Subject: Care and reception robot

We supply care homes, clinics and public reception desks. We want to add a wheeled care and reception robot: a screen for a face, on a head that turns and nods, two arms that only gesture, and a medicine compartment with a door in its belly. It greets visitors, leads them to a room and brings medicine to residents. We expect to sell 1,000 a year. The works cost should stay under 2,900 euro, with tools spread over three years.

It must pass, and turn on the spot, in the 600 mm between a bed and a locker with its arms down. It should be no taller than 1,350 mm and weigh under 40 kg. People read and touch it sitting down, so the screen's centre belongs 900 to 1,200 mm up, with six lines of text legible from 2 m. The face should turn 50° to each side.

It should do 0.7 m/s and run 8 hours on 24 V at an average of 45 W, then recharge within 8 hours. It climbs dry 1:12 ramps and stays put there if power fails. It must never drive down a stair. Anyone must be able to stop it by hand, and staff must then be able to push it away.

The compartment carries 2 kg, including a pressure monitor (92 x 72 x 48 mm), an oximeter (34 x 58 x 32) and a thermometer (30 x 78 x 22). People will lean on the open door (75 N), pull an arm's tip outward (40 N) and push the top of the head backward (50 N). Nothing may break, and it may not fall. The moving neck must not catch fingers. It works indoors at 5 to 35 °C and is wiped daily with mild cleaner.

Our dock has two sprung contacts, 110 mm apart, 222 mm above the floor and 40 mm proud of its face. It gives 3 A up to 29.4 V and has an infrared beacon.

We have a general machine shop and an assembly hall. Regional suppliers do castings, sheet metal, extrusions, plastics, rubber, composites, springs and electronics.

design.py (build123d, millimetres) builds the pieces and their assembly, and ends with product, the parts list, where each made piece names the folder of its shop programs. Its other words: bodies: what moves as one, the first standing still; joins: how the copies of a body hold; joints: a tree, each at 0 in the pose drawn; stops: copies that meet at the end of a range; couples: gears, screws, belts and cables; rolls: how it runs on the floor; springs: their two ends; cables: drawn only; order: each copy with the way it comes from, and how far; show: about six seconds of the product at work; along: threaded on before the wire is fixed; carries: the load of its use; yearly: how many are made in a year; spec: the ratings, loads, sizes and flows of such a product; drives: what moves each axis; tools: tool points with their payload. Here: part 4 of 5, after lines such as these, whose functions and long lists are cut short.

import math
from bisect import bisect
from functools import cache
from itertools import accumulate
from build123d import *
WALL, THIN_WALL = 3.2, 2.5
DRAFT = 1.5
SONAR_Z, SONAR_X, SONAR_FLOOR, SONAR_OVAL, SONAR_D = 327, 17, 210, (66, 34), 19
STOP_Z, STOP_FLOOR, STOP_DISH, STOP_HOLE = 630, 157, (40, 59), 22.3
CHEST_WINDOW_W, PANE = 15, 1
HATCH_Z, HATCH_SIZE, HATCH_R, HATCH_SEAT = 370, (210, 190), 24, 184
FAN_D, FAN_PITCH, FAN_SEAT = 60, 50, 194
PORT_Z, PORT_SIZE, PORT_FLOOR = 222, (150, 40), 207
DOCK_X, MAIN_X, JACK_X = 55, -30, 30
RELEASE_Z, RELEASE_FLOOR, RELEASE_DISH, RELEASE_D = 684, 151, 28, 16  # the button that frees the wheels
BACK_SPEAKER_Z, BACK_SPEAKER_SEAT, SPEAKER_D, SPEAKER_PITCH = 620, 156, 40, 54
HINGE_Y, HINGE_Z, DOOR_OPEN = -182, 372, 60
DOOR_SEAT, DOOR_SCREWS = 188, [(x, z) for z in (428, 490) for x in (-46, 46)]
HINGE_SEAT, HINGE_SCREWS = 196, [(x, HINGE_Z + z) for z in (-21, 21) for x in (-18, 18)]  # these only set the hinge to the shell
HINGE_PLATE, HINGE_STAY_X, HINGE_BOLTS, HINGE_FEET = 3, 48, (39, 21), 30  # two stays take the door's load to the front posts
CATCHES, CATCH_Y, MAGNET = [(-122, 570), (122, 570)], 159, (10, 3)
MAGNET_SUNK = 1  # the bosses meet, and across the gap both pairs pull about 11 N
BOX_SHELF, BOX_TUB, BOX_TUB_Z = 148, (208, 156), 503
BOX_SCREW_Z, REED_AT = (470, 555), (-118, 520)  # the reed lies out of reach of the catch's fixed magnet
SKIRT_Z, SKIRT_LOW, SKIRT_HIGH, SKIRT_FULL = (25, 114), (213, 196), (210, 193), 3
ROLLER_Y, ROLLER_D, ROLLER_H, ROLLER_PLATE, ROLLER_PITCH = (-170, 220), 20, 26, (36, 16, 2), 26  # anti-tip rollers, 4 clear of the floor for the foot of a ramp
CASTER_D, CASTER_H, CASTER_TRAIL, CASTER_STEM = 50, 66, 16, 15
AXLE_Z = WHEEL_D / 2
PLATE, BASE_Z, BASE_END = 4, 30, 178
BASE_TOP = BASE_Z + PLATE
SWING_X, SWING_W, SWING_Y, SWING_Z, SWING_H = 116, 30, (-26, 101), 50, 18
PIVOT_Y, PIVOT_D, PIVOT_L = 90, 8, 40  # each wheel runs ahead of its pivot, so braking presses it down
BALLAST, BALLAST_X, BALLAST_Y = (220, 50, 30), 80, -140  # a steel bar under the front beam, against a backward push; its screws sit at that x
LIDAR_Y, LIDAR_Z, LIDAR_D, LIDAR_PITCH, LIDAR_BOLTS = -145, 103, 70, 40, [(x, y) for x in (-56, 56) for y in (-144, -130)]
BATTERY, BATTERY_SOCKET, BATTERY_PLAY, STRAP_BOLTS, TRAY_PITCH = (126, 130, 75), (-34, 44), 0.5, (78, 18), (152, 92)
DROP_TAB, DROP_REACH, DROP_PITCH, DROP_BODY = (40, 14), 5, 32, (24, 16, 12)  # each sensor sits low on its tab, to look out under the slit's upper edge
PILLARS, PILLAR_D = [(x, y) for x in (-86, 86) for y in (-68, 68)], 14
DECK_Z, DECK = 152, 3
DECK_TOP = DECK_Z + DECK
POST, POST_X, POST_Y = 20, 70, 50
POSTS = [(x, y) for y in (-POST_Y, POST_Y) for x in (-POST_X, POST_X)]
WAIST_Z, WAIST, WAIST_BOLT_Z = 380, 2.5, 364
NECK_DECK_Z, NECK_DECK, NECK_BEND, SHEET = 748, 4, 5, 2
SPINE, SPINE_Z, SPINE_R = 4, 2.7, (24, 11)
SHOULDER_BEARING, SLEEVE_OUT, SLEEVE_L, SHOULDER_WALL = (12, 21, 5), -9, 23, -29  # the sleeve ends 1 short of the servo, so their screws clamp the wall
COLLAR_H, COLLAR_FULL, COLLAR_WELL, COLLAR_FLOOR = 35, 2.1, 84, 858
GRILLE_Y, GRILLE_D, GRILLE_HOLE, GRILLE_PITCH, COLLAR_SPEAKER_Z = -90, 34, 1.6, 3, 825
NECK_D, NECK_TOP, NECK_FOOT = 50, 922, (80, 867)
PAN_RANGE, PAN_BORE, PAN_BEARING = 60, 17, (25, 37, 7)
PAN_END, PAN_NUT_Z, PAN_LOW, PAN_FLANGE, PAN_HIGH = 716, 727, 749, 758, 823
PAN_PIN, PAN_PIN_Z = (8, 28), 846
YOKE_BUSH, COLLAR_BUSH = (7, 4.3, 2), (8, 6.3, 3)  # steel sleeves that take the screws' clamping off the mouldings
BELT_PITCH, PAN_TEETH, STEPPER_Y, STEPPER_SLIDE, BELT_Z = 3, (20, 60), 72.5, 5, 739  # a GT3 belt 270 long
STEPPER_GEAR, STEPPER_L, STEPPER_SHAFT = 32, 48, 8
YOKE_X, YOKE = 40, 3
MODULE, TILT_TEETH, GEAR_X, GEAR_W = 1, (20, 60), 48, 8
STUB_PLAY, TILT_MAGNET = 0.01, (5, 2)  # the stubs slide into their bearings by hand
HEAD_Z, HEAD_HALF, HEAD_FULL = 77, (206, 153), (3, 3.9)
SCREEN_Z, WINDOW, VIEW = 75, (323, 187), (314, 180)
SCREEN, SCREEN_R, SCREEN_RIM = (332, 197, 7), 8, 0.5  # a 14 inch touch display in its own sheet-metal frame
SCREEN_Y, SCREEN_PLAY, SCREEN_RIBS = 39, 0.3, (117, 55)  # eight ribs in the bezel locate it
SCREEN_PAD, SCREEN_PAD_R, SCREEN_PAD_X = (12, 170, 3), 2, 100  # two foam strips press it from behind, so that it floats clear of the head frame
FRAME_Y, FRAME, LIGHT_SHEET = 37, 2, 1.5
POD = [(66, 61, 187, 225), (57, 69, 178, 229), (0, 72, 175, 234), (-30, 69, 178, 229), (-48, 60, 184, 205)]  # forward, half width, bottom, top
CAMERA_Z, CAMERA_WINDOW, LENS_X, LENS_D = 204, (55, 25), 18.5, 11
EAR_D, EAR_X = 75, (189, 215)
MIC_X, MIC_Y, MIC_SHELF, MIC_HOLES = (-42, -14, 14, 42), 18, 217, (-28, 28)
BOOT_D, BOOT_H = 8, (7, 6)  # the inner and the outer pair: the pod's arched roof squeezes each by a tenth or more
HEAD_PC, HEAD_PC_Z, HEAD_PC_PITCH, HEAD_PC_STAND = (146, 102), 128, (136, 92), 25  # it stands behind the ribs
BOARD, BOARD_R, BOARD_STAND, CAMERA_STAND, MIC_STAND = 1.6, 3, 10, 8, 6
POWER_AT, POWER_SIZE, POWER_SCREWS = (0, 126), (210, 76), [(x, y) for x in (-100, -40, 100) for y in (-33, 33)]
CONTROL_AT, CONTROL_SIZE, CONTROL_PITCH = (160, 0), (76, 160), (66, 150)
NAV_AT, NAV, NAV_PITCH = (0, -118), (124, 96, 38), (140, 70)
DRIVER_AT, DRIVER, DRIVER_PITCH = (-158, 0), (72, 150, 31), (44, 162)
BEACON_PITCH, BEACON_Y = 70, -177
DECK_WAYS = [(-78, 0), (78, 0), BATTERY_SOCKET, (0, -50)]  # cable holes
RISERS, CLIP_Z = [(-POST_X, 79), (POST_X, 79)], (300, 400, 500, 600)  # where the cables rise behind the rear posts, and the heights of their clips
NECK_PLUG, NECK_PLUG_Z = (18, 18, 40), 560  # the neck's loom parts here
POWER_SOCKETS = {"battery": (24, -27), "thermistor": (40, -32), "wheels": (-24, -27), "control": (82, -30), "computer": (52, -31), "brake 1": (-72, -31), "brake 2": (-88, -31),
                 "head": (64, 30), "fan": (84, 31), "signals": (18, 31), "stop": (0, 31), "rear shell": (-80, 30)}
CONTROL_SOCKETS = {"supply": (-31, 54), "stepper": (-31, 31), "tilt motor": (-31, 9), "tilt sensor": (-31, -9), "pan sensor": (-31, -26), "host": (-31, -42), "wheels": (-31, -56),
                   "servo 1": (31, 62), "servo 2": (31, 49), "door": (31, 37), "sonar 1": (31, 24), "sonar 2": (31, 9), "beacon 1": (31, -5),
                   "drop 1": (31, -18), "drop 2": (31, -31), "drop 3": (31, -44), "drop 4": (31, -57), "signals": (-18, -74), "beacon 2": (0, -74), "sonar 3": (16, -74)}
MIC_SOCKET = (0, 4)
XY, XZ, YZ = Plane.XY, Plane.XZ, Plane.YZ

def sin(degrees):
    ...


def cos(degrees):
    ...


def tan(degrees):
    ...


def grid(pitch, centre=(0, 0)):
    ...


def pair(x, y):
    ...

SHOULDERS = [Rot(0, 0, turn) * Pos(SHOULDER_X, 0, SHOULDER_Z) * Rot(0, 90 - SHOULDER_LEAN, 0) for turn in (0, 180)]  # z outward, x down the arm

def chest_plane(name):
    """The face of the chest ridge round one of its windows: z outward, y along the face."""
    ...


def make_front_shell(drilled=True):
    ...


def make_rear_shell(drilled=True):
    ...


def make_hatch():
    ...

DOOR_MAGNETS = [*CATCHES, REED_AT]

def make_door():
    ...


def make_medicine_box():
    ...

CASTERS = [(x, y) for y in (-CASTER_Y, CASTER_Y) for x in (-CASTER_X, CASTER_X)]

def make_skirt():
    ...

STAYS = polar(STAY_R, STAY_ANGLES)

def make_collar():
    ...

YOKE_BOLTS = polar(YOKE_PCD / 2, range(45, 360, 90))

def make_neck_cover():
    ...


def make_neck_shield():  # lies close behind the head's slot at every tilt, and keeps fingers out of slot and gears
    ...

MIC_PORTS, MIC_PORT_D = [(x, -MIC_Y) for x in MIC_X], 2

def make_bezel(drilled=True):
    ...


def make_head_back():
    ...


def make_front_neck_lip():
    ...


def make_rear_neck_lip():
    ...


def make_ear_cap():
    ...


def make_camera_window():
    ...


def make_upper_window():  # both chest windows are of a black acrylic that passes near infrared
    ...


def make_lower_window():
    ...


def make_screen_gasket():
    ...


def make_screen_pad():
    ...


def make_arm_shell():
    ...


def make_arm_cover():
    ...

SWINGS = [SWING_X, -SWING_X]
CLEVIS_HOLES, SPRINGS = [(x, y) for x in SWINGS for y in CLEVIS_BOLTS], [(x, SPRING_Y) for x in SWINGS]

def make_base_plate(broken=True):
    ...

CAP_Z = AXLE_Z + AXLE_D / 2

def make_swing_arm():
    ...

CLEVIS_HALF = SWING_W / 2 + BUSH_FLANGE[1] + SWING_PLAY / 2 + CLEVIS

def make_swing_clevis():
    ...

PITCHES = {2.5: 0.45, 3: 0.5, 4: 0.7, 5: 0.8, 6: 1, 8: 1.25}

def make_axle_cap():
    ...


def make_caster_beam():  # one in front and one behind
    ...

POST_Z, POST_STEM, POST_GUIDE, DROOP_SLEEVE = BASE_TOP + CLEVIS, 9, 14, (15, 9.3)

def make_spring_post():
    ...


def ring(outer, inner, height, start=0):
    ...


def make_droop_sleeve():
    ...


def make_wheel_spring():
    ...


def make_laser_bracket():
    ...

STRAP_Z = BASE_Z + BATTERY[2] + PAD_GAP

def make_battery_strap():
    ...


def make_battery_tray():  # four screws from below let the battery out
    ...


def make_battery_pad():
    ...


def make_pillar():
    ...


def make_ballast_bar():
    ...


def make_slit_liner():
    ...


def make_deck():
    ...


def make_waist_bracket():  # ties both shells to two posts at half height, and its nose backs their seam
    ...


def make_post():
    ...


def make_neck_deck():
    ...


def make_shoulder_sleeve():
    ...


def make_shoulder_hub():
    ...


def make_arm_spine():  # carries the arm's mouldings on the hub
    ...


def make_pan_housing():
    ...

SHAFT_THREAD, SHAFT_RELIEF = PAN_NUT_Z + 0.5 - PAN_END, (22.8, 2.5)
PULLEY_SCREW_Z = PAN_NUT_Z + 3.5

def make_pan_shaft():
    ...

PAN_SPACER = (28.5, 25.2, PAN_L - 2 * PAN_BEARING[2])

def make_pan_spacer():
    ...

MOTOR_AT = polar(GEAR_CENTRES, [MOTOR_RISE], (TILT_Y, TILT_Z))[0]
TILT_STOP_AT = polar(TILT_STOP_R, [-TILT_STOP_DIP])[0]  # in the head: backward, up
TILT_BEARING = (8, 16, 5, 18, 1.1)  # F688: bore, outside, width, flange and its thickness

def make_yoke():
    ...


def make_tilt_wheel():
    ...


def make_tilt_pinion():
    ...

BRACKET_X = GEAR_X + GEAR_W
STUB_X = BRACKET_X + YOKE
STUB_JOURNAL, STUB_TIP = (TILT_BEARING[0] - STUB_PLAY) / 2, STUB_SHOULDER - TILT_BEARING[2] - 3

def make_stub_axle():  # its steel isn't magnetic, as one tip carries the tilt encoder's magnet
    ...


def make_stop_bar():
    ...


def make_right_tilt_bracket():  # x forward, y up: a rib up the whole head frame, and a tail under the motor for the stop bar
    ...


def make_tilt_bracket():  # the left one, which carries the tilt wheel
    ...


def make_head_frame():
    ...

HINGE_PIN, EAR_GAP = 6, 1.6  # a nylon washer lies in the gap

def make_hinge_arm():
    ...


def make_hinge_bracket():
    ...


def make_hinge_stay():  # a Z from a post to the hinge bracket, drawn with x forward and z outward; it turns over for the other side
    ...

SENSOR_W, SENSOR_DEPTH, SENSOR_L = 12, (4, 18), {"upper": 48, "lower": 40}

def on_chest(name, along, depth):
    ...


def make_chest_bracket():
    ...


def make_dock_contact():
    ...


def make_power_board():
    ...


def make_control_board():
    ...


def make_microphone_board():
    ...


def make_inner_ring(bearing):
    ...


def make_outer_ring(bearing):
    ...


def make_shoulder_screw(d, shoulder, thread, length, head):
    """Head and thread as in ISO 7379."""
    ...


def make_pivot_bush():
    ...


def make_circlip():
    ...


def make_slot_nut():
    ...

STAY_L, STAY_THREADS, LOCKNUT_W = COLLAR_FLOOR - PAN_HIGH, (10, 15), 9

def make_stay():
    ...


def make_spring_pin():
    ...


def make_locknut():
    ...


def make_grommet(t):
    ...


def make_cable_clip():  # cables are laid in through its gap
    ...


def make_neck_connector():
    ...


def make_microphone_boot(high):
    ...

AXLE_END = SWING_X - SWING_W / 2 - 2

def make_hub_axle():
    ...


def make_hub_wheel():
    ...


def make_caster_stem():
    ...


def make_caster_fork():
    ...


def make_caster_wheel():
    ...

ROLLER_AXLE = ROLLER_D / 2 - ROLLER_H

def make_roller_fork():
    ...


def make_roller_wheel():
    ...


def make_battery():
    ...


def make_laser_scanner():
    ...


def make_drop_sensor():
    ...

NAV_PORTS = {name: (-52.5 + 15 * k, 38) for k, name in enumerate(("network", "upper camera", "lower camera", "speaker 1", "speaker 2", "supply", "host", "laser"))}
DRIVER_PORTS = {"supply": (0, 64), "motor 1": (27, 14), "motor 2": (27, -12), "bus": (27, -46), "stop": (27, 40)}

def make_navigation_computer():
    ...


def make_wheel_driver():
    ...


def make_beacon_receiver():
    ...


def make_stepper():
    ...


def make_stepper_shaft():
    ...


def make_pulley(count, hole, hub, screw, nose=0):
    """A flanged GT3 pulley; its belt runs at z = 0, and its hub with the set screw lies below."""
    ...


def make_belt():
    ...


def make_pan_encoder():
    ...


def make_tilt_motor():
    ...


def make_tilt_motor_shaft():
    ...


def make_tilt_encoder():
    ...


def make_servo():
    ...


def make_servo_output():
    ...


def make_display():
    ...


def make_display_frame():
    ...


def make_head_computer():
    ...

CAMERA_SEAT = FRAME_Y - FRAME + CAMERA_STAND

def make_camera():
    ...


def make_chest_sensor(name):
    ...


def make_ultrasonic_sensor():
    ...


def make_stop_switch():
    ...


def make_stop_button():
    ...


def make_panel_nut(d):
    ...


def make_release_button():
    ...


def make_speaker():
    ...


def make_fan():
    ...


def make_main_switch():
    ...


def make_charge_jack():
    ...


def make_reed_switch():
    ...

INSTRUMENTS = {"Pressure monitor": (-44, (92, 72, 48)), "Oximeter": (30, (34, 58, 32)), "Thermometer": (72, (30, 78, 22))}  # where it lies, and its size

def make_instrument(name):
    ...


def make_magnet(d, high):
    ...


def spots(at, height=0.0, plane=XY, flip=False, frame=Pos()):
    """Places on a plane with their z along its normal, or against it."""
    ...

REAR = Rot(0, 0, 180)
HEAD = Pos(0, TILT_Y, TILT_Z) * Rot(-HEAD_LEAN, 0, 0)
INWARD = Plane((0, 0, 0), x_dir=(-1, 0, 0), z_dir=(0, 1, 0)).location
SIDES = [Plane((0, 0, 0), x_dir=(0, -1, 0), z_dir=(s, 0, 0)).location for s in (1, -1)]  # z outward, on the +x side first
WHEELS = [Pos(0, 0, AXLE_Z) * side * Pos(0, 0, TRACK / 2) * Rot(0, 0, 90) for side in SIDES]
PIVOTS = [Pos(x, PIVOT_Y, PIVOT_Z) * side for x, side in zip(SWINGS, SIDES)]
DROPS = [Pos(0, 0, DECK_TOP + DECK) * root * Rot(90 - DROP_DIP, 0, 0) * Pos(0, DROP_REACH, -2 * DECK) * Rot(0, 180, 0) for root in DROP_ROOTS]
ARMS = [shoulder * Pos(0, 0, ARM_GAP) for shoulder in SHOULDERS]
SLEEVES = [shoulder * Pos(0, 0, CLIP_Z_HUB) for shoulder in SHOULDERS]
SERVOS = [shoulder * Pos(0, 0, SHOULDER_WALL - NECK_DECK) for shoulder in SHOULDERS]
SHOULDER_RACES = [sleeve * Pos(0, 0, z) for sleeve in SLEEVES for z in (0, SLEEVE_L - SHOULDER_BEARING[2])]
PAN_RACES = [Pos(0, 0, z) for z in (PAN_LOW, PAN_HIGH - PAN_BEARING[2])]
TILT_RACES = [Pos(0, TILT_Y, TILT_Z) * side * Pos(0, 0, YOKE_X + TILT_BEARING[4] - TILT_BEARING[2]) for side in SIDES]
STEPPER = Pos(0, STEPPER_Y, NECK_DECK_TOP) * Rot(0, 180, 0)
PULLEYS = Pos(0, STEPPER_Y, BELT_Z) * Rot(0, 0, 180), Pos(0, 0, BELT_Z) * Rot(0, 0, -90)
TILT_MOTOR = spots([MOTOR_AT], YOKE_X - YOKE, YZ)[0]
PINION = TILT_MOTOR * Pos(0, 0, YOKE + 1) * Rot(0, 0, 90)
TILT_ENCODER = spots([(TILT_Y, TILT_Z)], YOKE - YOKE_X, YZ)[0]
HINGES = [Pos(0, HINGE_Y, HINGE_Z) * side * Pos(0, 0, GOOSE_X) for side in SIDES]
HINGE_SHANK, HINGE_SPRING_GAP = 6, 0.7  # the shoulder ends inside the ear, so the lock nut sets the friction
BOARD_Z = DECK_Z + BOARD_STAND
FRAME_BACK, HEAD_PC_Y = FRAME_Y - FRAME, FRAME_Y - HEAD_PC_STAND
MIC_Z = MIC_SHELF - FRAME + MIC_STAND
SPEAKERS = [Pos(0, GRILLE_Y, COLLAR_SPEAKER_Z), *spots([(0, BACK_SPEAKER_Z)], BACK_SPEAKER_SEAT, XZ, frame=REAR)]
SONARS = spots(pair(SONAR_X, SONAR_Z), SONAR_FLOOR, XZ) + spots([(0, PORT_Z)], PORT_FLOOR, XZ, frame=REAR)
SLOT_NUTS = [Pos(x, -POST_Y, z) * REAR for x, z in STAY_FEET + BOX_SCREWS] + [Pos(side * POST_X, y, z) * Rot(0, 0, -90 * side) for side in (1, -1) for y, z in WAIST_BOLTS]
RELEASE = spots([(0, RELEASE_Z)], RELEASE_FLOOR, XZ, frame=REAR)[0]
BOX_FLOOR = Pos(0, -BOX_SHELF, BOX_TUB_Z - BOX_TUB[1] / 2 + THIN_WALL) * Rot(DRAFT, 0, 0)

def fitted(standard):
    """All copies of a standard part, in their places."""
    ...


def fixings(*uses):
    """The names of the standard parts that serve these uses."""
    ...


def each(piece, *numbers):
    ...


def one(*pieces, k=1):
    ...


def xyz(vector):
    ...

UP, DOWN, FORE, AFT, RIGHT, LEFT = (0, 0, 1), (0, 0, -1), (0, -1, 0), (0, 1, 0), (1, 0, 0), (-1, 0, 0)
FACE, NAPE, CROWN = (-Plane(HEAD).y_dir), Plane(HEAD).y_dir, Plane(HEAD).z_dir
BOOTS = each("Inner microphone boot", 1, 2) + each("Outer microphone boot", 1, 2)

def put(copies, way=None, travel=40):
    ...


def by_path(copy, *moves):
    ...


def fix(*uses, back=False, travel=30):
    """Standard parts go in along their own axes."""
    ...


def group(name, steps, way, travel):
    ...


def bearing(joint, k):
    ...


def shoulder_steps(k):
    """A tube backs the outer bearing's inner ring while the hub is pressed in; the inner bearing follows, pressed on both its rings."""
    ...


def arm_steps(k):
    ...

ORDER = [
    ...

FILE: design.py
    *group("deck", [
        *put(one("Deck")), *fix("deck nut", "unit nut"), *fix("board stand", back=True), *put(each("Deck grommet", 1, 2, 3, 4), UP),
        *[step for k, sensor in enumerate(DROPS, 1) for step in put(one("Drop sensor", k=k), Plane(sensor).z_dir, 20)], *fix("drop", travel=15),
        *put(each("Post", 1, 2, 3, 4), UP), *fix("post foot"),
        *group("skirt", put(one("Skirt")) + put(one("Slit liner"), UP) + fix("liner"), DOWN, 40), *fix("skirt", travel=50)], UP, 140), *fix("pillar top"),
    *put(one("Navigation computer", "Wheel driver") + each("Beacon receiver", 1, 2), UP, 60), *fix("unit", "beacon"), *put(one("Power board", "Control board"), UP, 60), *fix("board"),
    *put(each("Slot nut", 1, 3), UP, 420), *put(each("Slot nut", 2, 4), UP, 360), *put(each("Slot nut", 5, 6), UP, 300), *put(each("Slot nut", 7, 8), UP, 220),
    *put(each("Slot nut", 9, 10, 11, 12), UP, 400), *put(each("Hinge stay", 1, 2), FORE), *fix("stay foot"),
    *[step for k, out in ((1, RIGHT), (2, LEFT)) for step in group(f"waist {k}", put(one("Waist bracket", k=k)) + fix(f"waist nut {k}"), out, 40)], *fix("waist"),
    *[step for k, z in enumerate(CLIP_Z, 1) for step in put(each("Cable clip", k, k + len(CLIP_Z)), UP, NECK_DECK_Z + 10 - z)],  # they go into the slot with a quarter turn
    *put(each("Neck connector", 1, 2), UP, NECK_DECK_Z + 30 - NECK_PLUG_Z),
    *group("neck", [
        *put(one("Neck deck")), *fix("neck nut"), *put(each("Neck grommet", 1, 2), UP), *shoulder_steps(1), *shoulder_steps(2),
        *put(one("Pan stepper", "Stepper shaft"), UP, 60), *fix("stepper"), *put(one("Small pulley"), DOWN), *fix("small pulley", travel=10),
        *group("pan", [
            *put(one("Pan housing")), *put(bearing("Pan", 1), DOWN), *put(one("Pan spacer"), UP, 80), *put(bearing("Pan", 2), UP),
            *put(one("Pan encoder", "Pan encoder ring"), UP), *fix("pan encoder"), *put(one("Pan shaft"), UP, 130), *put(one("Pan stop pin"), FORE)], UP, 110),
        *fix("pan foot"), *put(each("Collar stay", 1, 2, 3), UP, 130), *put(one("Large pulley"), DOWN), *put(one("Pan locknut"), DOWN), *fix("large pulley", travel=12),
        {"put": one("Pan belt"), "in_place": "wound"},  # a closed belt, walked over the flanges with the stepper slid in
    ], UP, 60), *fix("post top"),
    *arm_steps(1), *arm_steps(2),
    *group("box", put(one("Medicine box")) + put(each("Magnet", 1, 2), FORE) + put(one("Door switch"), FORE), FORE, 80), *fix("box"),
    *put(one(*INSTRUMENTS), (0, -cos(DRAFT), -sin(DRAFT)), 160),
    *group("front", [
        *put(one("Front shell")), *put(one("Upper window"), chest_plane("upper").z_dir), *put(one("Lower window"), chest_plane("lower").z_dir),
        *put(each("Ultrasonic sensor", 1, 2), FORE), *put(one("Stop switch", "Stop button"), FORE, 70), *put(one("Stop nut"), AFT, 60),
        *group("chest", put(one("Chest bracket")) + put(one("Upper camera", "Lower camera"), LEFT) + fix("chest sensor"), AFT, 80), *fix("chest"),
        *group("hinge", [
            *put(one("Hinge bracket")), *fix("stay nut"), *put(one("Hinge arm"), AFT, 60), *put(fixings("hinge friction"), AFT), *fix("hinge spring", back=True, travel=15),
            *put(one("Hinge pivot"), LEFT, 25), *put(one("Hinge pivot", k=2), RIGHT, 25), *fix("hinge washer", "hinge nut")], AFT, 100), *fix("hinge bracket"),
        *group("door", put(one("Door")) + put(each("Magnet", 3, 4, 5), AFT), FORE, 60), *fix("door")], FORE, 260), *fix("front low", travel=420),
    *(by_path(screw, (0, 30, 0), (0, 0, 30), (0, 380, 0)) for screw in fixings("front waist")), *fix("front", "stay"),
    *group("collar", put(one("Collar")) + put(one("Speaker"), DOWN) + fix("collar speaker"), UP, 120), *put(each("Collar bush", 1, 2, 3), UP), *fix("collar"),
    *put(one("Neck cover"), UP, 70), *put(each("Yoke bush", 1, 2, 3, 4), UP),
    *group("yoke", [
        *put(one("Yoke")), *put(bearing("Tilt", 1), RIGHT, 15), *put(bearing("Tilt", 2), LEFT, 15), *put(one("Neck shield"), DOWN, 60), *fix("shield"),
        *put(one("Tilt encoder"), RIGHT, 20), *fix("tilt encoder")], UP, 40), *fix("yoke"),
    *put(one("Tilt motor", "Tilt motor shaft"), LEFT, 120), *fix("tilt motor"), *put(one("Stop bar"), LEFT, 130),
    *group("head frame", [
        *put(one("Head frame")), *fix("stud", "computer stand", "camera stand", "microphone stand", back=True, travel=12),
        *group("gear bracket", put(one("Tilt bracket")) + put(one("Tilt wheel"), LEFT) + fix("gear"), NAPE, 40),
        *group("nut bracket", put(one("Right tilt bracket")) + fix("stub nut"), NAPE, 40),
        *fix("stud nut"), *put(one("Ear cap"), RIGHT), *put(one("Ear cap", k=2), LEFT), *fix("ear"),
        *put(one("Head computer"), NAPE, 60), *fix("computer"), *put(one("Camera"), FACE), *fix("camera"), *put(one("Microphone board"), CROWN), *fix("microphone"),
        *put(BOOTS, CROWN), *put(each("Screen pad", 1, 2), FACE)], FACE, 110),
    *put(one("Stub axle"), RIGHT, 45), *group("stub", put(one("Stub axle", k=2)) + put(one("Tilt magnet"), RIGHT, 10), LEFT, 45), *fix("stub", "stop bar"),
    *put(one("Tilt pinion"), RIGHT, 30), *fix("pinion", travel=10),
    *group("face", [*put(one("Bezel")), *put(one("Camera window"), FACE), *put(one("Front neck lip"), CROWN, 15), *put(one("Screen gasket"), NAPE, 70),
                    *put(one("Display", "Display frame"), NAPE, 70)], FACE, 110), *fix("bezel"),
    {"group": "nape", "steps": put(one("Head back")) + put(one("Rear neck lip"), FACE, 30)}, by_path("@nape", NAPE * 10, (0, 150, 0)), *fix("head back", travel=100),
    *group("rear", [
        *put(one("Rear shell")), *put(each("Dock contact", 1, 2), AFT), *fix("dock washer", "dock"), *put(one("Charge jack", "Main switch"), AFT), *fix("jack"),
        *put(one("Ultrasonic sensor", k=3), AFT), *put(one("Release button"), AFT), *put(one("Release nut"), FORE),
        *put(one("Speaker", k=2), FORE), *fix("back speaker")], AFT, 260), *fix("rear", travel=45),
    *group("hatch", put(one("Hatch")) + put(one("Fan"), FORE) + fix("fan", travel=40), AFT, 60), *fix("hatch", travel=45),
]


# ================================================================ cables
def cable(d, *way, finish="black rubber"):
    """A cable along corner points, each corner rounded to more than three diameters; a name among them is the body that carries the points after it."""
    body, corners, through = "chassis", [], []
    for item in way:
        body, corners = (item, corners) if isinstance(item, str) else (body, corners + [(body, Vector(item))])
    ways = [(b - a).normalized() for (_, a), (_, b) in zip(corners, corners[1:])]
    for k, (body, point) in enumerate(corners):
        before, after = ways[max(k - 1, 0)], ways[min(k, len(ways) - 1)]
        back = 3.2 * d * tan(before.get_angle(after) / 2)
        stops = [(point - before * back, before), (point + after * back, after)] if back > 0.5 else [(point, after)]
        through += [[body, xyz(p), xyz(direction)] for p, direction in stops]
    return {"d": d, "finish": finish, "through": through}


def socket(at, sockets, top):
    """The way straight up from one of a unit's sockets to a height."""
    return lambda name, height, shift=0: [(at[0] + sockets[name][0] + shift, at[1] + sockets[name][1], z) for z in (top, height)]


power, control = socket(POWER_AT, POWER_SOCKETS, BOARD_Z + BOARD), socket(CONTROL_AT, CONTROL_SOCKETS, BOARD_Z + BOARD)
computer, driver = socket(NAV_AT, NAV_PORTS, DECK_TOP + NAV[2]), socket(DRIVER_AT, DRIVER_PORTS, DECK_TOP + DRIVER[2])


def upright(at, low, high, shift=(0, 0)):
    return [(at[0] + shift[0], at[1] + shift[1], z) for z in (low, high)]


def left_post(low, high, shift):
    return upright(RISERS[0], low, high, shift)


def right_post(low, high, shift):
    return [(RISERS[1][0] + 42, RISERS[1][1] + shift[1], low), *upright(RISERS[1], low, high, shift)]


def through_neck(low, high, shift):
    return [(*shift, low), (*shift, PAN_END - 4), "neck", (*shift, NECK_TOP + 6), (*shift, high)]


def in_head(*points):
    return ["head", *[(HEAD * Pos(p)).position for p in points]]


def head_port(x, over, reach):
    """The way up or down from a socket of the head computer, that far over its board."""
    edge = HEAD_PC_Z + math.copysign(HEAD_PC[1] / 2, reach)
    return [(x, over - HEAD_PC_Y, z) for z in (edge, edge + reach)]


def to_port(shift, top, x, end):
    """A lead of the rear shell's loom, in a loop that lets the shell be drawn off."""
    return [*power("rear shell", top, shift), *upright((x, PORT_Y - 22), top, PORT_Z), (x, end, PORT_Z)]


def hanging(start, end, y, drop):
    """A loop of spare cable behind the posts, from (x, z) to (x, z)."""
    return [(start[0], y, start[1]), (start[0], y, start[1] - drop), (end[0], y, start[1] - drop), (end[0], y, end[1])]


def to_servo(k):
    return [(SERVOS[k] * Pos(0, 0, -z)).position for z in (64, 40)]


def to_drop(k, high, *via):
    bend, end = ((DROPS[k - 1] * Pos(0, DROP_BODY[1] / 2 + out, DROP_BODY[2] / 2)).position for out in (8, 0))
    return cable(2.5, *control(f"drop {k}", high), *[(*p, high) for p in via], (bend.X, bend.Y, high), bend, end)


def from_axle(k, y, high):
    """From a hub motor up through the deck; the lead slides in its grommet as the wheel rises."""
    return [f"{HANDS[k - 1]} swing", (math.copysign(AXLE_END, SWINGS[k - 1]), y, AXLE_Z), "chassis", *upright(DECK_WAYS[2 - k], AXLE_Z, high, (0, 1.5 * y))]


def neck_plug(side, y):
    """The ways into a neck connector from below and out of it above."""
    x, z = side * (POST_X - POST / 2 - 2 - NECK_PLUG[1] / 2), NECK_PLUG_Z
    return upright((x, POST_Y + y), z - 80, z - NECK_PLUG[2] / 2), (x, POST_Y + y, z + NECK_PLUG[2] / 2)


def to_head(d, low, side, y, under, *rest, finish):
    """A cable to a neck connector, and the neck loom's cable on from there."""
    below, above = neck_plug(side, y)
    return [cable(d, *low, *below, finish=finish), cable(d, above, (*above[:2], under), *rest, finish=finish)]


HANDS = ("left", "right")  # the robot's own: its left is +x
PORT_Y, PACK_TOP = PORT_FLOOR - 14, BASE_Z + BATTERY[2] + 6
RED, GREY = "red rubber", "grey rubber"
# Rails, all from the 25.2 V 20 Ah pack, each through its own fuse on the power board; the main switch feeds the logic rails, and through them the drive and brake relays:
#   24 V drives, 15 A fuse, behind the 16 A stop relay: wheel driver (two hub motors at 10 A of phase current and 6 N m each, 8 A from the pack) and the axes' rail.
#     A precharge relay fills it through 10 ohms before the stop relay shuts; when they open, a diode takes the braking current back to the pack.
#   24 V axes, 5 A fuse: the control board's stepper driver (1 A) and 12 V converter, and through the brake relay both wheel brakes (0.3 A each).
#   12 V drives, 5 A, from that converter: the H-bridge for the tilt motor (1.5 A) and the two shoulder servos (1.2 A each).
#   12 V logic, 5 A fuse, two converters: navigation computer (1.5 A; it feeds laser scanner, chest cameras and speakers); head computer (2 A; it feeds display, camera and microphones), fan and relay coils.
#   5 V logic, 1 A, from a converter on the control board, which the main switch or the charger feeds: microcontroller, encoders, ultrasonic, drop and beacon sensors, door switch.
#   Charging, 5 A fuse: the dock or the mains unit is the charger, 3 A up to 29.4 V, through a diode and the make contact of the charge relay, whose coil the charger feeds.
# One contact of the stop button lies in the coil circuits of precharge, stop and brake relay: it cuts the drives and lets the brakes' springs shut, and leaves the computers on.
# The control board must enable the coils again. The button's other contact opens the wheel driver's stop input.
# Without current the brakes hold 57 N at the tyres, against a pull of 32 N on a 1:12 ramp. The release button feeds them from the logic fuse for as long as it is held.
# The control board reads the voltages of pack, dock and jack, and the pack's thermistor. It holds the charge relay shut only while the pack is neither full, hot nor cold,
# also with the main switch off, and keeps the brakes shut while the jack is live.
# Main switch, dock contacts, jack and release button share one keyed plug. All leads to the rear shell are long enough to be plugged with the shell drawn off.
# The hub motors' encoders go to the wheel driver in the motor cables; the stepper's and the tilt motor's go to the control board in theirs.
# The neck loom parts at the two neck connectors. At the head it has plugs of 12 x 5 at most, which go through the pan shaft one by one.
CABLES = [
    cable(6, *upright(BATTERY_SOCKET, PACK_TOP, 200, (3, 0)), *power("battery", 200)[::-1], finish=RED),
    cable(2, *upright(BATTERY_SOCKET, PACK_TOP, 190, (-5, 0)), (-30, 30, 190), *power("thermistor", 190)[::-1]),
    cable(5, *to_port(6.5, 320, -MAIN_X, PORT_FLOOR - 17), finish=RED),
    cable(4, *to_port(-1.5, 345, -JACK_X, PORT_Y + 1), finish=RED),
    cable(3, *to_port(-8.6, 362, -DOCK_X, PORT_Y), finish=RED),
    cable(3, *to_port(-5.4, 353, DOCK_X, PORT_Y)),
    cable(3, *power("signals", 192), (112, 124, 192), (112, -74, 192), *control("signals", 192)[::-1], finish=GREY),
    cable(3, *from_axle(1, 3.5, 196), (40, 28, 196), (-20, 20, 196), (-50, 24, 196), (-52, 70, 196), *power("brake 1", 196)[::-1]),
    cable(3, *from_axle(2, 3.5, 196), (-92, 30, 196), *power("brake 2", 196)[::-1]),
    cable(3, *power("rear shell", 204, 2.3), *left_post(204, 648, (-8.5, -1)), *hanging((-70, 648), (0, RELEASE_Z), 104, 100), (0, RELEASE_FLOOR - 24, RELEASE_Z), finish=RED),
    cable(6, *power("wheels", 212), *driver("supply", 212)[::-1], finish=RED),
    cable(6, *from_axle(2, -2, 216), *driver("motor 1", 216)[::-1]),
    cable(6, *from_axle(1, -2, 208), (-40, -16, 208), *driver("motor 2", 208)[::-1]),
    cable(3, *control("wheels", 222), (100, -26, 222), (-100, -26, 222), *driver("bus", 222)[::-1], finish=GREY),
    cable(6, *power("control", 205), *control("supply", 205)[::-1], finish=RED),
    cable(4, *power("computer", 230), *computer("supply", 230)[::-1], finish=RED),
    cable(3, *control("host", 218), (100, -80, 218), *computer("host", 218)[::-1], finish=GREY),
    cable(3, *computer("laser", 206), *upright(DECK_WAYS[3], 206, 130), *upright((0, -80), 130, LIDAR_Z + 3.5), (0, LIDAR_Y + LIDAR_D / 2 + 3, LIDAR_Z + 3.5)),
    to_drop(1, 194, (204, -6), (204, 100)), to_drop(2, 272, (100, 22), (-100, 22)), to_drop(3, 194, (204, -56), (204, -100)), to_drop(4, 204, (186, -92), (110, -150), (-110, -150)),
    *[cable(3, *control(f"sonar {k}", 244 + 4 * k), *upright((x, -150), 244 + 4 * k, SONAR_Z), (x, 20 - SONAR_FLOOR, SONAR_Z)) for k, x in ((1, SONAR_X), (2, -SONAR_X))],
    cable(3, *control("sonar 3", 198), (168, -98, 198), (104, -98, 198), *upright((104, 140), 198, 290), *upright((18, 140), 290, PORT_Z), (0, 175, PORT_Z), (0, PORT_FLOOR - 20, PORT_Z)),
    cable(2.5, *control("beacon 1", 212), (110, -140, 212), *upright((0, BEACON_Y - 12), 212, DECK_TOP + 21)),
    cable(2.5, *control("beacon 2", 186), (150, -90, 186), (117, -90, 186), (117, 160, 186), (70, 178, 186), *upright((0, 12 - BEACON_Y), 186, DECK_TOP + 21)),
    cable(3, *control("door", 262), (100, -16, 262), *upright((-52, -30), 262, REED_AT[1]), (REED_AT[0], -30, REED_AT[1]), (REED_AT[0], 18 - BOX_SHELF - THIN_WALL, REED_AT[1])),
    cable(3, *power("fan", HATCH_Z), (0, 157, HATCH_Z), (0, FAN_SEAT - 15, HATCH_Z)),
    cable(5, *control("stepper", 226), *right_post(226, 825, (0, 6)), (27, STEPPER_Y, 825)),
    cable(3, *control("pan sensor", 242), *right_post(242, PAN_HIGH + 5, (5, -5)), (62, 8, PAN_HIGH + 5), (31, 8, PAN_HIGH + 5), finish=GREY),
    cable(3, *control("servo 1", 250), *right_post(250, 784, (7, 2)), (56, 36, 784), *to_servo(0)),
    cable(3, *control("servo 2", 255), *right_post(255, 774, (0, 0)), (46, 44, 774), (-52, 44, 774), *to_servo(1)),
    *to_head(4, [*control("tilt motor", 232), *right_post(232, 430, (-6, 0))], 1, 4, 664, *through_neck(664, 961, (0, 5)),
             (0, 36, 986), (-40, 36, MOTOR_AT[1]), (-86, 36, MOTOR_AT[1]), (-86, *MOTOR_AT), (YOKE_X - YOKE - 104, *MOTOR_AT), finish="black rubber"),
    *to_head(3, [*control("tilt sensor", 237), *right_post(237, 420, (-4, -7))], 1, -4, 640, *through_neck(640, 958, (0, -5.5)), (14 + YOKE - YOKE_X, -11, 958), finish=GREY),
    *to_head(4.5, [*power("head", 246), *left_post(246, 430, (7, 0))], -1, 4, 664, *through_neck(664, 956, (-4.5, 0)),
             *in_head((-8, -20, 26), (-44, -22, 46), *head_port(-44, 7, -13)[::-1]), finish=RED),
    *to_head(5, [*computer("network", 236), (-46, -20, 236), (-28, 72, 236), *left_post(236, 420, (5, -6))], -1, -4, 650, *through_neck(650, 956, (4.5, 0)),
             *in_head((8, -20, 26), (44, -22, 46), *head_port(44, 7, -13)[::-1]), finish=GREY),
    cable(3, *computer("upper camera", 244), (-34, 72, 244), *left_post(244, 700, (0, -7)), (-40, 60, 700), (-36, -50, 700), (0, *on_chest("upper", 0, 70)), (0, *on_chest("upper", 0, SENSOR_DEPTH[1]))),
    cable(3, *computer("lower camera", 250), (-26, 76, 250), *left_post(250, 686, (-5, -5)), (-46, 66, 686), (-42, -56, 686), (0, -110, 686), (0, *on_chest("lower", -8, SENSOR_DEPTH[1]))),
    cable(4, *power("stop", 256), *left_post(256, STOP_Z, (-6, 3)), (-30, 70, STOP_Z), (0, -60, STOP_Z), (0, 42 - STOP_FLOOR, STOP_Z), finish=RED),
    cable(3, *driver("stop", 228), (-100, 86, 228), *left_post(228, STOP_Z + 6, (-1, 7)), (-28, 78, STOP_Z + 6), (0, -60, STOP_Z + 6), (0, 42 - STOP_FLOOR, STOP_Z + 6), finish=RED),
    cable(3, *computer("speaker 1", 256), (-12, 79, 256), *left_post(256, 796, (0, 0)), (-44, 50, 796), (-44, -40, 796), *upright((0, GRILLE_Y), 796, COLLAR_SPEAKER_Z - 16)),
    cable(3, *computer("speaker 2", 268), (0, 86, 268), *left_post(268, BACK_SPEAKER_Z, (5, 6)), *hanging((-50, BACK_SPEAKER_Z), (0, BACK_SPEAKER_Z), 118, 130), (0, BACK_SPEAKER_SEAT - 16, BACK_SPEAKER_Z)),
    cable(1, *in_head(*head_port(0, 4, -8), (0, -28, 60), (0, -28, 46), (0, 3 - SCREEN_Y, 46)), finish=GREY),
    cable(2.5, *in_head(*head_port(12, 5, 19), (0, 3 - CAMERA_SEAT, CAMERA_Z - 6))),
    cable(2, *in_head(*head_port(-12, 5, 10), (0, 4, 203), (0, 4, MIC_Z + BOARD + 1.5), (0, MIC_SOCKET[1] - MIC_Y, MIC_Z + BOARD + 1.5))),
]

if __name__ == "__main__":
    swing_arm, clevis, pivot_bush, axle_cap, hub_axle, hub_wheel = make_swing_arm(), make_swing_clevis(), make_pivot_bush(), make_axle_cap(), make_hub_axle(), make_hub_wheel()
    beam, stem, fork, caster_wheel = make_caster_beam(), make_caster_stem(), make_caster_fork(), make_caster_wheel()
    roller_fork, roller_wheel, hinge_stay = make_roller_fork(), make_roller_wheel(), make_hinge_stay()
    swing_pivot, hinge_pivot = make_shoulder_screw(PIVOT_D, PIVOT_L, 6, 11, (13, 5.5)), make_shoulder_screw(HINGE_PIN, HINGE_SHANK, 5, 9.5, (10, 4.5))
    spring, spring_post, droop_sleeve, drop_sensor, beacon = make_wheel_spring(), make_spring_post(), make_droop_sleeve(), make_drop_sensor(), make_beacon_receiver()
    pillar, post, slot_nut, clip, stay, waist, connector = make_pillar(), make_post(), make_slot_nut(), make_cable_clip(), make_stay(), make_waist_bracket(), make_neck_connector()
    deck_grommet, neck_grommet, magnet, speaker = make_grommet(DECK), make_grommet(NECK_DECK), make_magnet(*MAGNET), make_speaker()
    inner_boot, outer_boot = map(make_microphone_boot, BOOT_H)
    arm_shell, arm_cover, sleeve, hub, circlip = make_arm_shell(), make_arm_cover(), make_shoulder_sleeve(), make_shoulder_hub(), make_circlip()
    servo, servo_output, ear, screen_pad, stub = make_servo(), make_servo_output(), make_ear_cap(), make_screen_pad(), make_stub_axle()
    inner, outer = ({b: make(b) for b in (SHOULDER_BEARING, PAN_BEARING, TILT_BEARING)} for make in (make_inner_ring, make_outer_ring))
    sonar, contact, spine, yoke_bush, collar_bush = make_ultrasonic_sensor(), make_dock_contact(), make_arm_spine(), ring(*YOKE_BUSH), ring(*COLLAR_BUSH)
    assembly = Compound(children=[
        Pos(0, 0, BASE_Z) * make_base_plate(),  # Base plate-1
        Pos(0, BALLAST_Y, BASE_TOP) * make_ballast_bar(),  # Ballast bar-1
        *[Pos(x, 0, BASE_TOP) * clevis for x in SWINGS],  # Swing clevis
        *[Pos(x, 0, SWING_Z) * swing_arm for x in SWINGS],  # Swing arm
        *[pivot * Rot(turn, 0, 0) * Pos(0, 0, SWING_W / 2) * pivot_bush for pivot in PIVOTS for turn in (0, 180)],  # Pivot bush
        *[pivot * Pos(0, 0, CLEVIS_HALF - PIVOT_L) * Rot(180, 0, 0) * swing_pivot for pivot in PIVOTS],  # Swing pivot
        *[Pos(x, 0, CAP_Z) * axle_cap for x in SWINGS],  # Axle cap
        *[place * hub_axle for place in WHEELS],  # Hub axle
        *[place * hub_wheel for place in WHEELS],  # Hub wheel
        *[turn * Pos(0, 0, CASTER_H) * beam for turn in (Pos(), REAR)],  # Caster beam
        *[place * spring for place in spots(SPRINGS, SWING_Z + SWING_H)],  # Wheel spring
        *[place * spring_post for place in spots(SPRINGS, POST_Z)],  # Spring post
        *[place * droop_sleeve for place in spots(SPRINGS, POST_Z)],  # Droop sleeve
        *[place * stem for place in spots(CASTERS)],  # Caster stem
        *[place * fork for place in spots(CASTERS)],  # Caster fork
        *[Pos(x, y + CASTER_TRAIL, CASTER_D / 2) * Rot(0, 90, 0) * caster_wheel for x, y in CASTERS],  # Caster wheel
        *[Pos(0, y, BASE_Z) * roller_fork for y in ROLLER_Y],  # Roller fork
        *[Pos(0, y, BASE_Z + ROLLER_AXLE) * Rot(0, 90, 0) * roller_wheel for y in ROLLER_Y],  # Roller wheel
        *[place * drop_sensor for place in DROPS],  # Drop sensor
        Pos(0, 0, LIDAR_Z - SHEET) * make_laser_bracket(),  # Laser bracket-1
        Pos(0, LIDAR_Y, LIDAR_Z) * make_laser_scanner(),  # Laser scanner-1
        Pos(0, 0, BASE_Z - SHEET) * make_battery_tray(),  # Battery tray-1
        Pos(0, 0, BASE_Z) * make_battery(),  # Battery-1
        Pos(0, 0, BASE_Z + BATTERY[2]) * make_battery_pad(),  # Battery pad-1
        Pos(0, 0, STRAP_Z) * make_battery_strap(),  # Battery strap-1
        *[place * pillar for place in spots(PILLARS, BASE_TOP)],  # Pillar
        Pos() * make_skirt(),  # Skirt-1
        Pos(0, 0, SKIRT_Z[1]) * make_slit_liner(),  # Slit liner-1
        Pos(0, 0, DECK_Z) * make_deck(),  # Deck-1
        *[place * deck_grommet for place in spots(DECK_WAYS, DECK_Z)],  # Deck grommet
        Pos(*POWER_AT, BOARD_Z) * make_power_board(),  # Power board-1
        Pos(*CONTROL_AT, BOARD_Z) * make_control_board(),  # Control board-1
        Pos(*NAV_AT, DECK_TOP) * make_navigation_computer(),  # Navigation computer-1
        Pos(*DRIVER_AT, DECK_TOP) * make_wheel_driver(),  # Wheel driver-1
        *[turn * Pos(0, BEACON_Y, DECK_TOP) * beacon for turn in (Pos(), REAR)],  # Beacon receiver
        *[place * post for place in spots(POSTS, DECK_TOP)],  # Post
        *[place * slot_nut for place in SLOT_NUTS],  # Slot nut
        *[turn * Pos(0, 0, WAIST_Z) * waist for turn in (Pos(), REAR)],  # Waist bracket
        *[Pos(side * POST_X, POST_Y, NECK_PLUG_Z) * Rot(0, 0, 90 * side) * connector for side in (1, -1)],  # Neck connector
        *[Pos(x, y, z) * clip for x, y in RISERS for z in CLIP_Z],  # Cable clip
        Pos(0, 0, NECK_DECK_Z) * make_neck_deck(),  # Neck deck-1
        *[place * neck_grommet for place in spots(RISERS, NECK_DECK_Z)],  # Neck grommet
        Pos() * make_front_shell(),  # Front shell-1
        chest_plane("upper").offset(-PANE).location * make_upper_window(),  # Upper window-1
        chest_plane("lower").offset(-PANE).location * make_lower_window(),  # Lower window-1
        YZ.offset(SENSOR_W / 2).location * make_chest_bracket(),  # Chest bracket-1
        chest_plane("upper").location * make_chest_sensor("upper"),  # Upper camera-1
        chest_plane("lower").location * make_chest_sensor("lower"),  # Lower camera-1
        *[place * sonar for place in SONARS],  # Ultrasonic sensor
        Pos(0, -STOP_FLOOR, STOP_Z) * XZ.location * make_stop_switch(),  # Stop switch-1
        Pos(0, -STOP_FLOOR, STOP_Z) * XZ.location * make_stop_button(),  # Stop button-1
        Pos(0, WALL - STOP_FLOOR, STOP_Z) * INWARD * make_panel_nut(22),  # Stop nut-1
        Pos() * make_medicine_box(),  # Medicine box-1
        BOX_FLOOR * Pos(INSTRUMENTS["Pressure monitor"][0], 42, 0) * make_instrument("Pressure monitor"),  # Pressure monitor-1
        BOX_FLOOR * Pos(INSTRUMENTS["Oximeter"][0], 42, 0) * make_instrument("Oximeter"),  # Oximeter-1
        BOX_FLOOR * Pos(INSTRUMENTS["Thermometer"][0], 42, 0) * make_instrument("Thermometer"),  # Thermometer-1
        Pos(REED_AT[0], -BOX_SHELF - THIN_WALL, REED_AT[1]) * XZ.location * make_reed_switch(),  # Door switch-1
        *[place * magnet for place in spots(CATCHES, CATCH_Y - MAGNET_SUNK - MAGNET[1], XZ) + spots(DOOR_MAGNETS, CATCH_Y + MAGNET_SUNK, XZ)],  # Magnet
        Pos() * make_door(),  # Door-1
        Pos(0, -DOOR_SEAT, 0) * INWARD * make_hinge_arm(),  # Hinge arm-1
        Pos(0, -HINGE_SEAT, 0) * INWARD * make_hinge_bracket(),  # Hinge bracket-1
        *[Pos(0, 0, HINGE_Z) * side * Pos(0, 0, HINGE_STAY_X) * hinge_stay for side in SIDES],  # Hinge stay
        *[place * Pos(0, 0, -SHEET - HINGE_SPRING_GAP) * Rot(180, 0, 0) * hinge_pivot for place in HINGES],  # Hinge pivot
        REAR * make_rear_shell(),  # Rear shell-1
        REAR * make_hatch(),  # Hatch-1
        REAR * Pos(0, 15 - FAN_SEAT, HATCH_Z) * XZ.location * make_fan(),  # Fan-1
        *[place * contact for place in spots(pair(DOCK_X, PORT_Z), PORT_FLOOR, XZ, frame=REAR)],  # Dock contact
        REAR * Pos(MAIN_X, -PORT_FLOOR, PORT_Z) * XZ.location * make_main_switch(),  # Main switch-1
        REAR * Pos(JACK_X, -PORT_FLOOR, PORT_Z) * XZ.location * make_charge_jack(),  # Charge jack-1
        RELEASE * make_release_button(),  # Release button-1
        RELEASE * Pos(0, 0, -WALL) * Rot(180, 0, 0) * make_panel_nut(RELEASE_D),  # Release nut-1
        *[place * speaker for place in SPEAKERS],  # Speaker
        *[place * servo for place in SERVOS],  # Shoulder servo
        *[place * servo_output for place in SERVOS],  # Servo output
        *[place * sleeve for place in SLEEVES],  # Shoulder sleeve
        *[place * inner[SHOULDER_BEARING] for place in SHOULDER_RACES],  # Shoulder inner ring
        *[place * outer[SHOULDER_BEARING] for place in SHOULDER_RACES],  # Shoulder outer ring
        *[place * hub for place in SHOULDERS],  # Shoulder hub

        *[place * Pos(0, 0, -1) * circlip for place in SLEEVES],  # Circlip
        *[place * arm_cover for place in ARMS],  # Arm cover
        *[place * Pos(0, 0, SPINE_Z) * spine for place in ARMS],  # Arm spine
        *[place * arm_shell for place in ARMS],  # Arm shell
        Pos(0, 0, PAN_LOW) * make_pan_housing(),  # Pan housing-1
        *[place * inner[PAN_BEARING] for place in PAN_RACES],  # Pan inner ring
        *[place * outer[PAN_BEARING] for place in PAN_RACES],  # Pan outer ring
        Pos(0, 0, PAN_LOW + PAN_BEARING[2]) * make_pan_spacer(),  # Pan spacer-1
        Pos(0, 0, PAN_END) * make_pan_shaft(),  # Pan shaft-1
        Pos(0, -10, PAN_PIN_Z) * XZ.location * make_spring_pin(),  # Pan stop pin-1
        Pos(0, 0, PAN_NUT_Z - LOCKNUT_W) * make_locknut(),  # Pan locknut-1
        Pos(0, 0, PAN_HIGH) * make_pan_encoder(),  # Pan encoder-1
        Pos(0, 0, PAN_HIGH) * ring(35.6, 30.05, 8, 1.5),  # Pan encoder ring-1
        STEPPER * make_stepper(),  # Pan stepper-1
        STEPPER * make_stepper_shaft(),  # Stepper shaft-1
        PULLEYS[0] * make_pulley(PAN_TEETH[0], STEPPER_SHAFT, 17, 3),  # Small pulley-1
        PULLEYS[1] * make_pulley(PAN_TEETH[1], PAN_BEARING[0], 38, 4, PAN_SPACER[0]),  # Large pulley-1
        Pos(0, 0, BELT_Z) * make_belt(),  # Pan belt-1
        *[place * stay for place in spots(STAYS, PAN_HIGH)],  # Collar stay
        Pos() * make_collar(),  # Collar-1
        *[place * collar_bush for place in spots(STAYS, COLLAR_FLOOR)],  # Collar bush
        Pos() * make_neck_cover(),  # Neck cover-1
        *[place * yoke_bush for place in spots(YOKE_BOLTS, NECK_TOP - SHEET)],  # Yoke bush
        Pos(0, 0, NECK_TOP) * make_yoke(),  # Yoke-1
        Pos() * make_neck_shield(),  # Neck shield-1
        HEAD * Pos(0, *TILT_STOP_AT) * YZ.location * make_stop_bar(),  # Stop bar-1
        *[place * inner[TILT_BEARING] for place in TILT_RACES],  # Tilt inner ring
        *[place * outer[TILT_BEARING] for place in TILT_RACES],  # Tilt outer ring
        TILT_MOTOR * make_tilt_motor(),  # Tilt motor-1
        TILT_MOTOR * Rot(0, 0, 90) * make_tilt_motor_shaft(),  # Tilt motor shaft-1
        PINION * make_tilt_pinion(),  # Tilt pinion-1
        TILT_ENCODER * make_tilt_encoder(),  # Tilt encoder-1
        HEAD * SIDES[1] * Pos(0, 0, STUB_X + STUB_TIP) * make_magnet(*TILT_MAGNET),  # Tilt magnet-1
        HEAD * SIDES[0] * Pos(0, 0, GEAR_X) * make_tilt_wheel(),  # Tilt wheel-1
        *[HEAD * side * Pos(0, 0, STUB_X) * stub for side in SIDES],  # Stub axle
        HEAD * SIDES[0] * Pos(0, 0, BRACKET_X) * make_tilt_bracket(),  # Tilt bracket-1
        HEAD * SIDES[1] * Pos(0, 0, BRACKET_X) * make_right_tilt_bracket(),  # Right tilt bracket-1
        HEAD * Pos(0, -FRAME_Y, 0) * INWARD * make_head_frame(),  # Head frame-1
        HEAD * Pos(0, -HEAD_PC_Y, HEAD_PC_Z) * INWARD * make_head_computer(),  # Head computer-1
        HEAD * Pos(0, -CAMERA_SEAT, CAMERA_Z) * XZ.location * make_camera(),  # Camera-1
        HEAD * Pos(0, -MIC_Y, MIC_Z) * make_microphone_board(),  # Microphone board-1
        *[place * inner_boot for place in spots(MIC_PORTS[1:3], MIC_Z + BOARD, frame=HEAD)],  # Inner microphone boot
        *[place * outer_boot for place in spots(MIC_PORTS[::3], MIC_Z + BOARD, frame=HEAD)],  # Outer microphone boot
        *[place * screen_pad for place in spots(pair(SCREEN_PAD_X, SCREEN_Z), FRAME_Y, XZ, frame=HEAD)],  # Screen pad
        HEAD * Pos(0, -SCREEN_Y, SCREEN_Z) * XZ.location * make_display(),  # Display-1
        HEAD * Pos(0, -SCREEN_Y, SCREEN_Z) * XZ.location * make_display_frame(),  # Display frame-1
        HEAD * Pos(0, -SCREEN_Y - SCREEN[2], SCREEN_Z) * XZ.location * make_screen_gasket(),  # Screen gasket-1
        HEAD * make_bezel(),  # Bezel-1
        HEAD * Pos(0, PANE - POD[0][0], CAMERA_Z) * XZ.location * make_camera_window(),  # Camera window-1
        HEAD * make_head_back(),  # Head back-1
        HEAD * make_front_neck_lip(),  # Front neck lip-1
        HEAD * make_rear_neck_lip(),  # Rear neck lip-1
        *[HEAD * Pos(s * EAR_X[0], 0, HEAD_Z) * Rot(0, 90 * s, 0) * ear for s in (1, -1)],  # Ear cap
        *fitted("ISO7380 M3x6"),  # Button screw M3x6
        *fitted("ISO7380 M3x8"),  # Button screw M3x8
        *fitted("ISO7380 M3x10"),  # Button screw M3x10
        *fitted("ISO7380 M4x6"),  # Button screw M4x6
        *fitted("ISO7380 M4x8"),  # Button screw M4x8
        *fitted("ISO7380 M4x10"),  # Button screw M4x10
        *fitted("ISO7380 M5x8"),  # Button screw M5x8
        *fitted("ISO7380 M5x10"),  # Button screw M5x10
        *fitted("ISO7380 M5x16"),  # Button screw M5x16
        *fitted("ISO7380 M6x16"),  # Button screw M6x16
        *fitted("ISO7380 M6x20"),  # Button screw M6x20
        *fitted("ISO4762 M3x12"),  # Cap screw M3x12
        *fitted("ISO4762 M3x16"),  # Cap screw M3x16
        *fitted("ISO4762 M4x14"),  # Cap screw M4x14
        *fitted("ISO4762 M5x16"),  # Cap screw M5x16
        *fitted("TAPPING 2.9x9.5"),  # Tapping screw 2.9x9.5
        *fitted("TAPPING 3.5x9.5"),  # Tapping screw 3.5x9.5
        *fitted("TAPPING 3.5x13"),  # Tapping screw 3.5x13
        *fitted("TAPPING 4.2x13"),  # Tapping screw 4.2x13
        *fitted("TAPPING 4.2x25"),  # Tapping screw 4.2x25
        *fitted("ISO4026 M3x5"),  # Set screw M3x5
        *fitted("ISO4026 M4x6"),  # Set screw M4x6
        *fitted("ISO4035 M8x1"),  # Thin nut M8x1
        *fitted("ISO10511 M4"),  # Lock nut M4
        *fitted("ISO10511 M5"),  # Lock nut M5
        *fitted("ISO10511 M6"),  # Lock nut M6
        *fitted("ISO10511 M8"),  # Lock nut M8
        *fitted("ISO7089 M5"),  # Washer M5
        *fitted("ISO7089 M6"),  # Washer M6
        *fitted("ISO7089 M8"),  # Washer M8
        *fitted("NYLON M6"),  # Friction washer M6
        *fitted("DIN137 M6"),  # Wave washer M6
        *fitted("CLINCH M3"),  # Clinch nut M3
        *fitted("CLINCH M4"),  # Clinch nut M4
        *fitted("STANDOFF M3x6"),  # Standoff M3x6
        *fitted("STANDOFF M3x8"),  # Standoff M3x8
        *fitted("STANDOFF M3x10"),  # Standoff M3x10
        *fitted("STANDOFF M3x25"),  # Standoff M3x25
        *fitted("STUD M4x12"),  # Clinch stud M4x12
    ])


# ================================================================ the product
def made(material, finish, *names, **more):
    return {name: {"folder": name.lower().replace(" ", "_"), "material": material, "finish": finish, **more} for name in names}


def unit(bought, parts, **more):
    """A bought unit; each of its parts has a finish, a mass in grams, and maybe threads."""
    return {name: {"bought": bought, "finish": finish, "grams": grams, **({"threads": threads} if threads else {}), **more} for name, (finish, grams, *threads) in parts.items()}


def thread(d, start, end, male=False, pitch=None):
    return {"male": male, "d": d, "pitch": pitch or PITCHES[d], "from": list(start), "to": list(end)}


def nuts(d, at, start, end):
    return [thread(d, (*p, start), (*p, end)) for p in at]


def sensor_threads(name):
    return [thread(3, (SENSOR_W / 2, y, -sum(SENSOR_DEPTH) / 2), (-1, y, -sum(SENSOR_DEPTH) / 2)) for y in (SENSOR_L[name] / 2 - 8, 8 - SENSOR_L[name] / 2)]


def pulley_thread(d, hole, hub):
    return thread(d, (hub / 2, 0, PULLEY_SCREW_Z - BELT_Z), (hole / 2, 0, PULLEY_SCREW_Z - BELT_Z))


def joined(how, firsts, seconds):
    return [[a, b, how] for a, b in zip(firsts, seconds if isinstance(seconds, list) else [seconds] * len(firsts))]


def hinge(name, on, moves, at, axis, **more):
    return {"name": name, "type": "hinge", "on": on, "moves": moves, "at": xyz(at), "axis": xyz(axis), **more}


def drive(joint, by, rated, peak, speed, brake=False):
    return {"joint": joint, "by": by, "rated": rated, "peak": peak, "speed": speed, "brake": brake}


WHITE, DARK, BLACK, ZINC, ALU = "#f2f3f4 paint", "#4a4d52 paint", "black plastic", "zinc steel", "aluminium"

product = {
    "name": "Care and reception robot with a screen face",
    "yearly": 1000,
    "pieces": {
        **made("ABS", WHITE, "Front shell", "Rear shell", "Hatch", "Door", "Bezel", "Head back", "Ear cap", "Arm shell"),
        **made("ABS", "#f2f3f4 plastic", "Arm cover"),
        **made("ABS", "#a9adb0 plastic", "Medicine box"),
        **made("ABS", DARK, "Skirt"),
        **made("ABS", "#26282d paint", "Collar", "Neck cover"),
        **made("ABS", BLACK, "Neck shield"),
        **made("acrylic", "#08080a plastic", "Camera window", "Upper window", "Lower window"),
        **made("foam", "black foam", "Screen gasket", "Screen pad", "Battery pad"),
        **made("rubber EPDM", "white rubber", "Front neck lip", "Rear neck lip"),
        **made("mild steel S235", "black paint", "Base plate"),
        **made("mild steel S235", ZINC, "Axle cap", "Swing clevis", "Ballast bar"),
        **made("structural steel S355", "black paint", "Caster beam"),
        **made("structural steel S355", ZINC, "Yoke", "Hinge arm", "Hinge bracket"),
        **made("steel DC01", ZINC, "Deck", "Battery strap", "Battery tray", "Laser bracket"),
        **made("aluminium 5052-H32", ALU, "Neck deck", "Waist bracket", "Hinge stay", "Tilt bracket", "Right tilt bracket", "Head frame", "Chest bracket"),
        **made("aluminium 5052-H32", "black paint", "Slit liner"),
        **made("aluminium 6061-T6", ALU, "Swing arm", "Pan housing", "Pan spacer", "Shoulder sleeve"),
        **made("aluminium 6061-T6", ALU, "Pan shaft", threads=[thread(25, (0, 0, 0), (0, 0, SHAFT_THREAD - SHAFT_RELIEF[1]), True, 1.5)]),
        **made("aluminium 6063-T6", ALU, "Post"),
        **made("aluminium 7075-T6", ALU, "Tilt wheel", "Arm spine"),
        **made("steel C45", "blackened steel", "Tilt pinion"),
        **made("alloy steel 42CrMo4", "blackened steel", "Stop bar"),
        **made("free-cutting steel 11SMnPb30", ZINC, "Pillar", "Spring post", "Shoulder hub"),
        **made("stainless steel 303", "stainless steel", "Stub axle"),
        **made("acetal (POM)", BLACK, "Droop sleeve"),
        **made("spring steel", "steel", "Wheel spring"),
        **made("brass C360", "nickel", "Dock contact"),
        **made("FR4", "green plastic", "Power board", "Control board", "Microphone board"),
        **unit("hub motor 5.5 inch, 24 V 100 W, 3 N m, 4096-count encoder, spring-applied brake 2 N m 24 V 7 W, solid tyre", {"Hub axle": ("steel", 1700), "Hub wheel": ("black rubber", 1100)}),
        **unit("swivel castor 50 mm with M8 x 15 stem, polyurethane wheel", {"Caster stem": (ZINC, 35, thread(8, (0, 0, CASTER_H), (0, 0, CASTER_H + CASTER_STEM), True)),
                                                                        "Caster fork": (ZINC, 60), "Caster wheel": ("grey rubber", 40)}),
        **unit("fixed castor 20 mm, 26 high, polyamide wheel, 50 kg", {"Roller fork": ("blackened steel", 20), "Roller wheel": (BLACK, 4)}),
        **unit("shoulder screw ISO 7379 8 x 40, M6", {"Swing pivot": ("blackened steel", 23, thread(6, (0, 0, -PIVOT_L), (0, 0, -PIVOT_L - 11), True))}),
        **unit("flanged plastic plain bearing 8 x 10 x 10", {"Pivot bush": ("#55585c plastic", 0.6)}, material="PA6-GF30"),
        **unit("shoulder screw 6 x 6, M5", {"Hinge pivot": ("blackened steel", 6, thread(5, (0, 0, -HINGE_SHANK), (0, 0, -HINGE_SHANK - 9.5), True))}),
        **unit("lithium battery pack 25.2 V 20 Ah with protection board, thermistor and 2 + 2 pin socket", {"Battery": ("#2456a8 plastic", 2300)}),
        **unit("2D laser scanner 25 m, 5 V 2 W", {"Laser scanner": (BLACK, 190, *nuts(3, grid((LIDAR_PITCH, LIDAR_PITCH)), 0, 6))}),
        **unit("time-of-flight drop sensor 5 V, 2 m, 250 Hz, with switch output", {"Drop sensor": (BLACK, 6)}),
        **unit("infrared beacon receiver 5 V", {"Beacon receiver": (BLACK, 35)}),
        **unit("ultrasonic sensor 40 kHz 5 V, 19 mm", {"Ultrasonic sensor": ("#f2f3f4 plastic", 12)}),
        **unit("navigation computer 12 V 15 W with inertial sensor and audio amplifier", {"Navigation computer": (ALU, 520)}),
        **unit("two-channel hub motor driver 24 V 2 x 10 A, CAN, with stop input", {"Wheel driver": ("black paint", 380)}),
        **unit("interaction computer 3.5 inch 12 V 10 W with heat sink and Wi-Fi", {"Head computer": ("green plastic", 170)}),
        **unit("touch display 14 inch 1920 x 1080, 12 V 6 W", {"Display": ("#1f6df2 plastic", 590), "Display frame": ("black paint", 50)}),
        **unit("binocular camera module, USB 5 V", {"Camera": ("#1c1d22 plastic", 18)}),
        **unit("time-of-flight depth camera 48 mm, 850 nm, USB 5 V", {"Upper camera": (BLACK, 15, *sensor_threads("upper"))}),
        **unit("time-of-flight depth camera 40 mm, 850 nm, USB 5 V", {"Lower camera": (BLACK, 14, *sensor_threads("lower"))}),
        **unit("emergency stop switch 22 mm, latching, twist release, 2 NC 24 V 3 A", {"Stop switch": (BLACK, 25, thread(22, (0, 0, 0), (0, 0, -16), True, 1)), "Stop button": ("#8e1418 plastic", 6)}),
        **unit("panel nut M22x1", {"Stop nut": ("nickel", 6, thread(22, (0, 0, 0), (0, 0, 4), pitch=1))}),
        **unit("push button 16 mm, momentary, 24 V 2 A", {"Release button": ("stainless steel", 12, thread(RELEASE_D, (0, 0, 0), (0, 0, -12), True, 1))}),
        **unit("panel nut M16x1", {"Release nut": ("nickel", 4, thread(RELEASE_D, (0, 0, 0), (0, 0, 4), pitch=1))}),
        **unit("loudspeaker 40 mm 4 ohm 3 W with rim gasket", {"Speaker": (BLACK, 38)}),
        **unit("microphone boot 8 x 7, self-adhesive", {"Inner microphone boot": ("black rubber", 0.3)}, material="silicone"),
        **unit("microphone boot 8 x 6, self-adhesive", {"Outer microphone boot": ("black rubber", 0.3)}, material="silicone"),
        **unit("in-line connector 12-way 5 A in a quarter-turn holder for slot 6", {"Neck connector": (BLACK, 14)}, material="PA6"),
        **unit("fan 60 x 15, 12 V 1.2 W", {"Fan": (BLACK, 35)}),
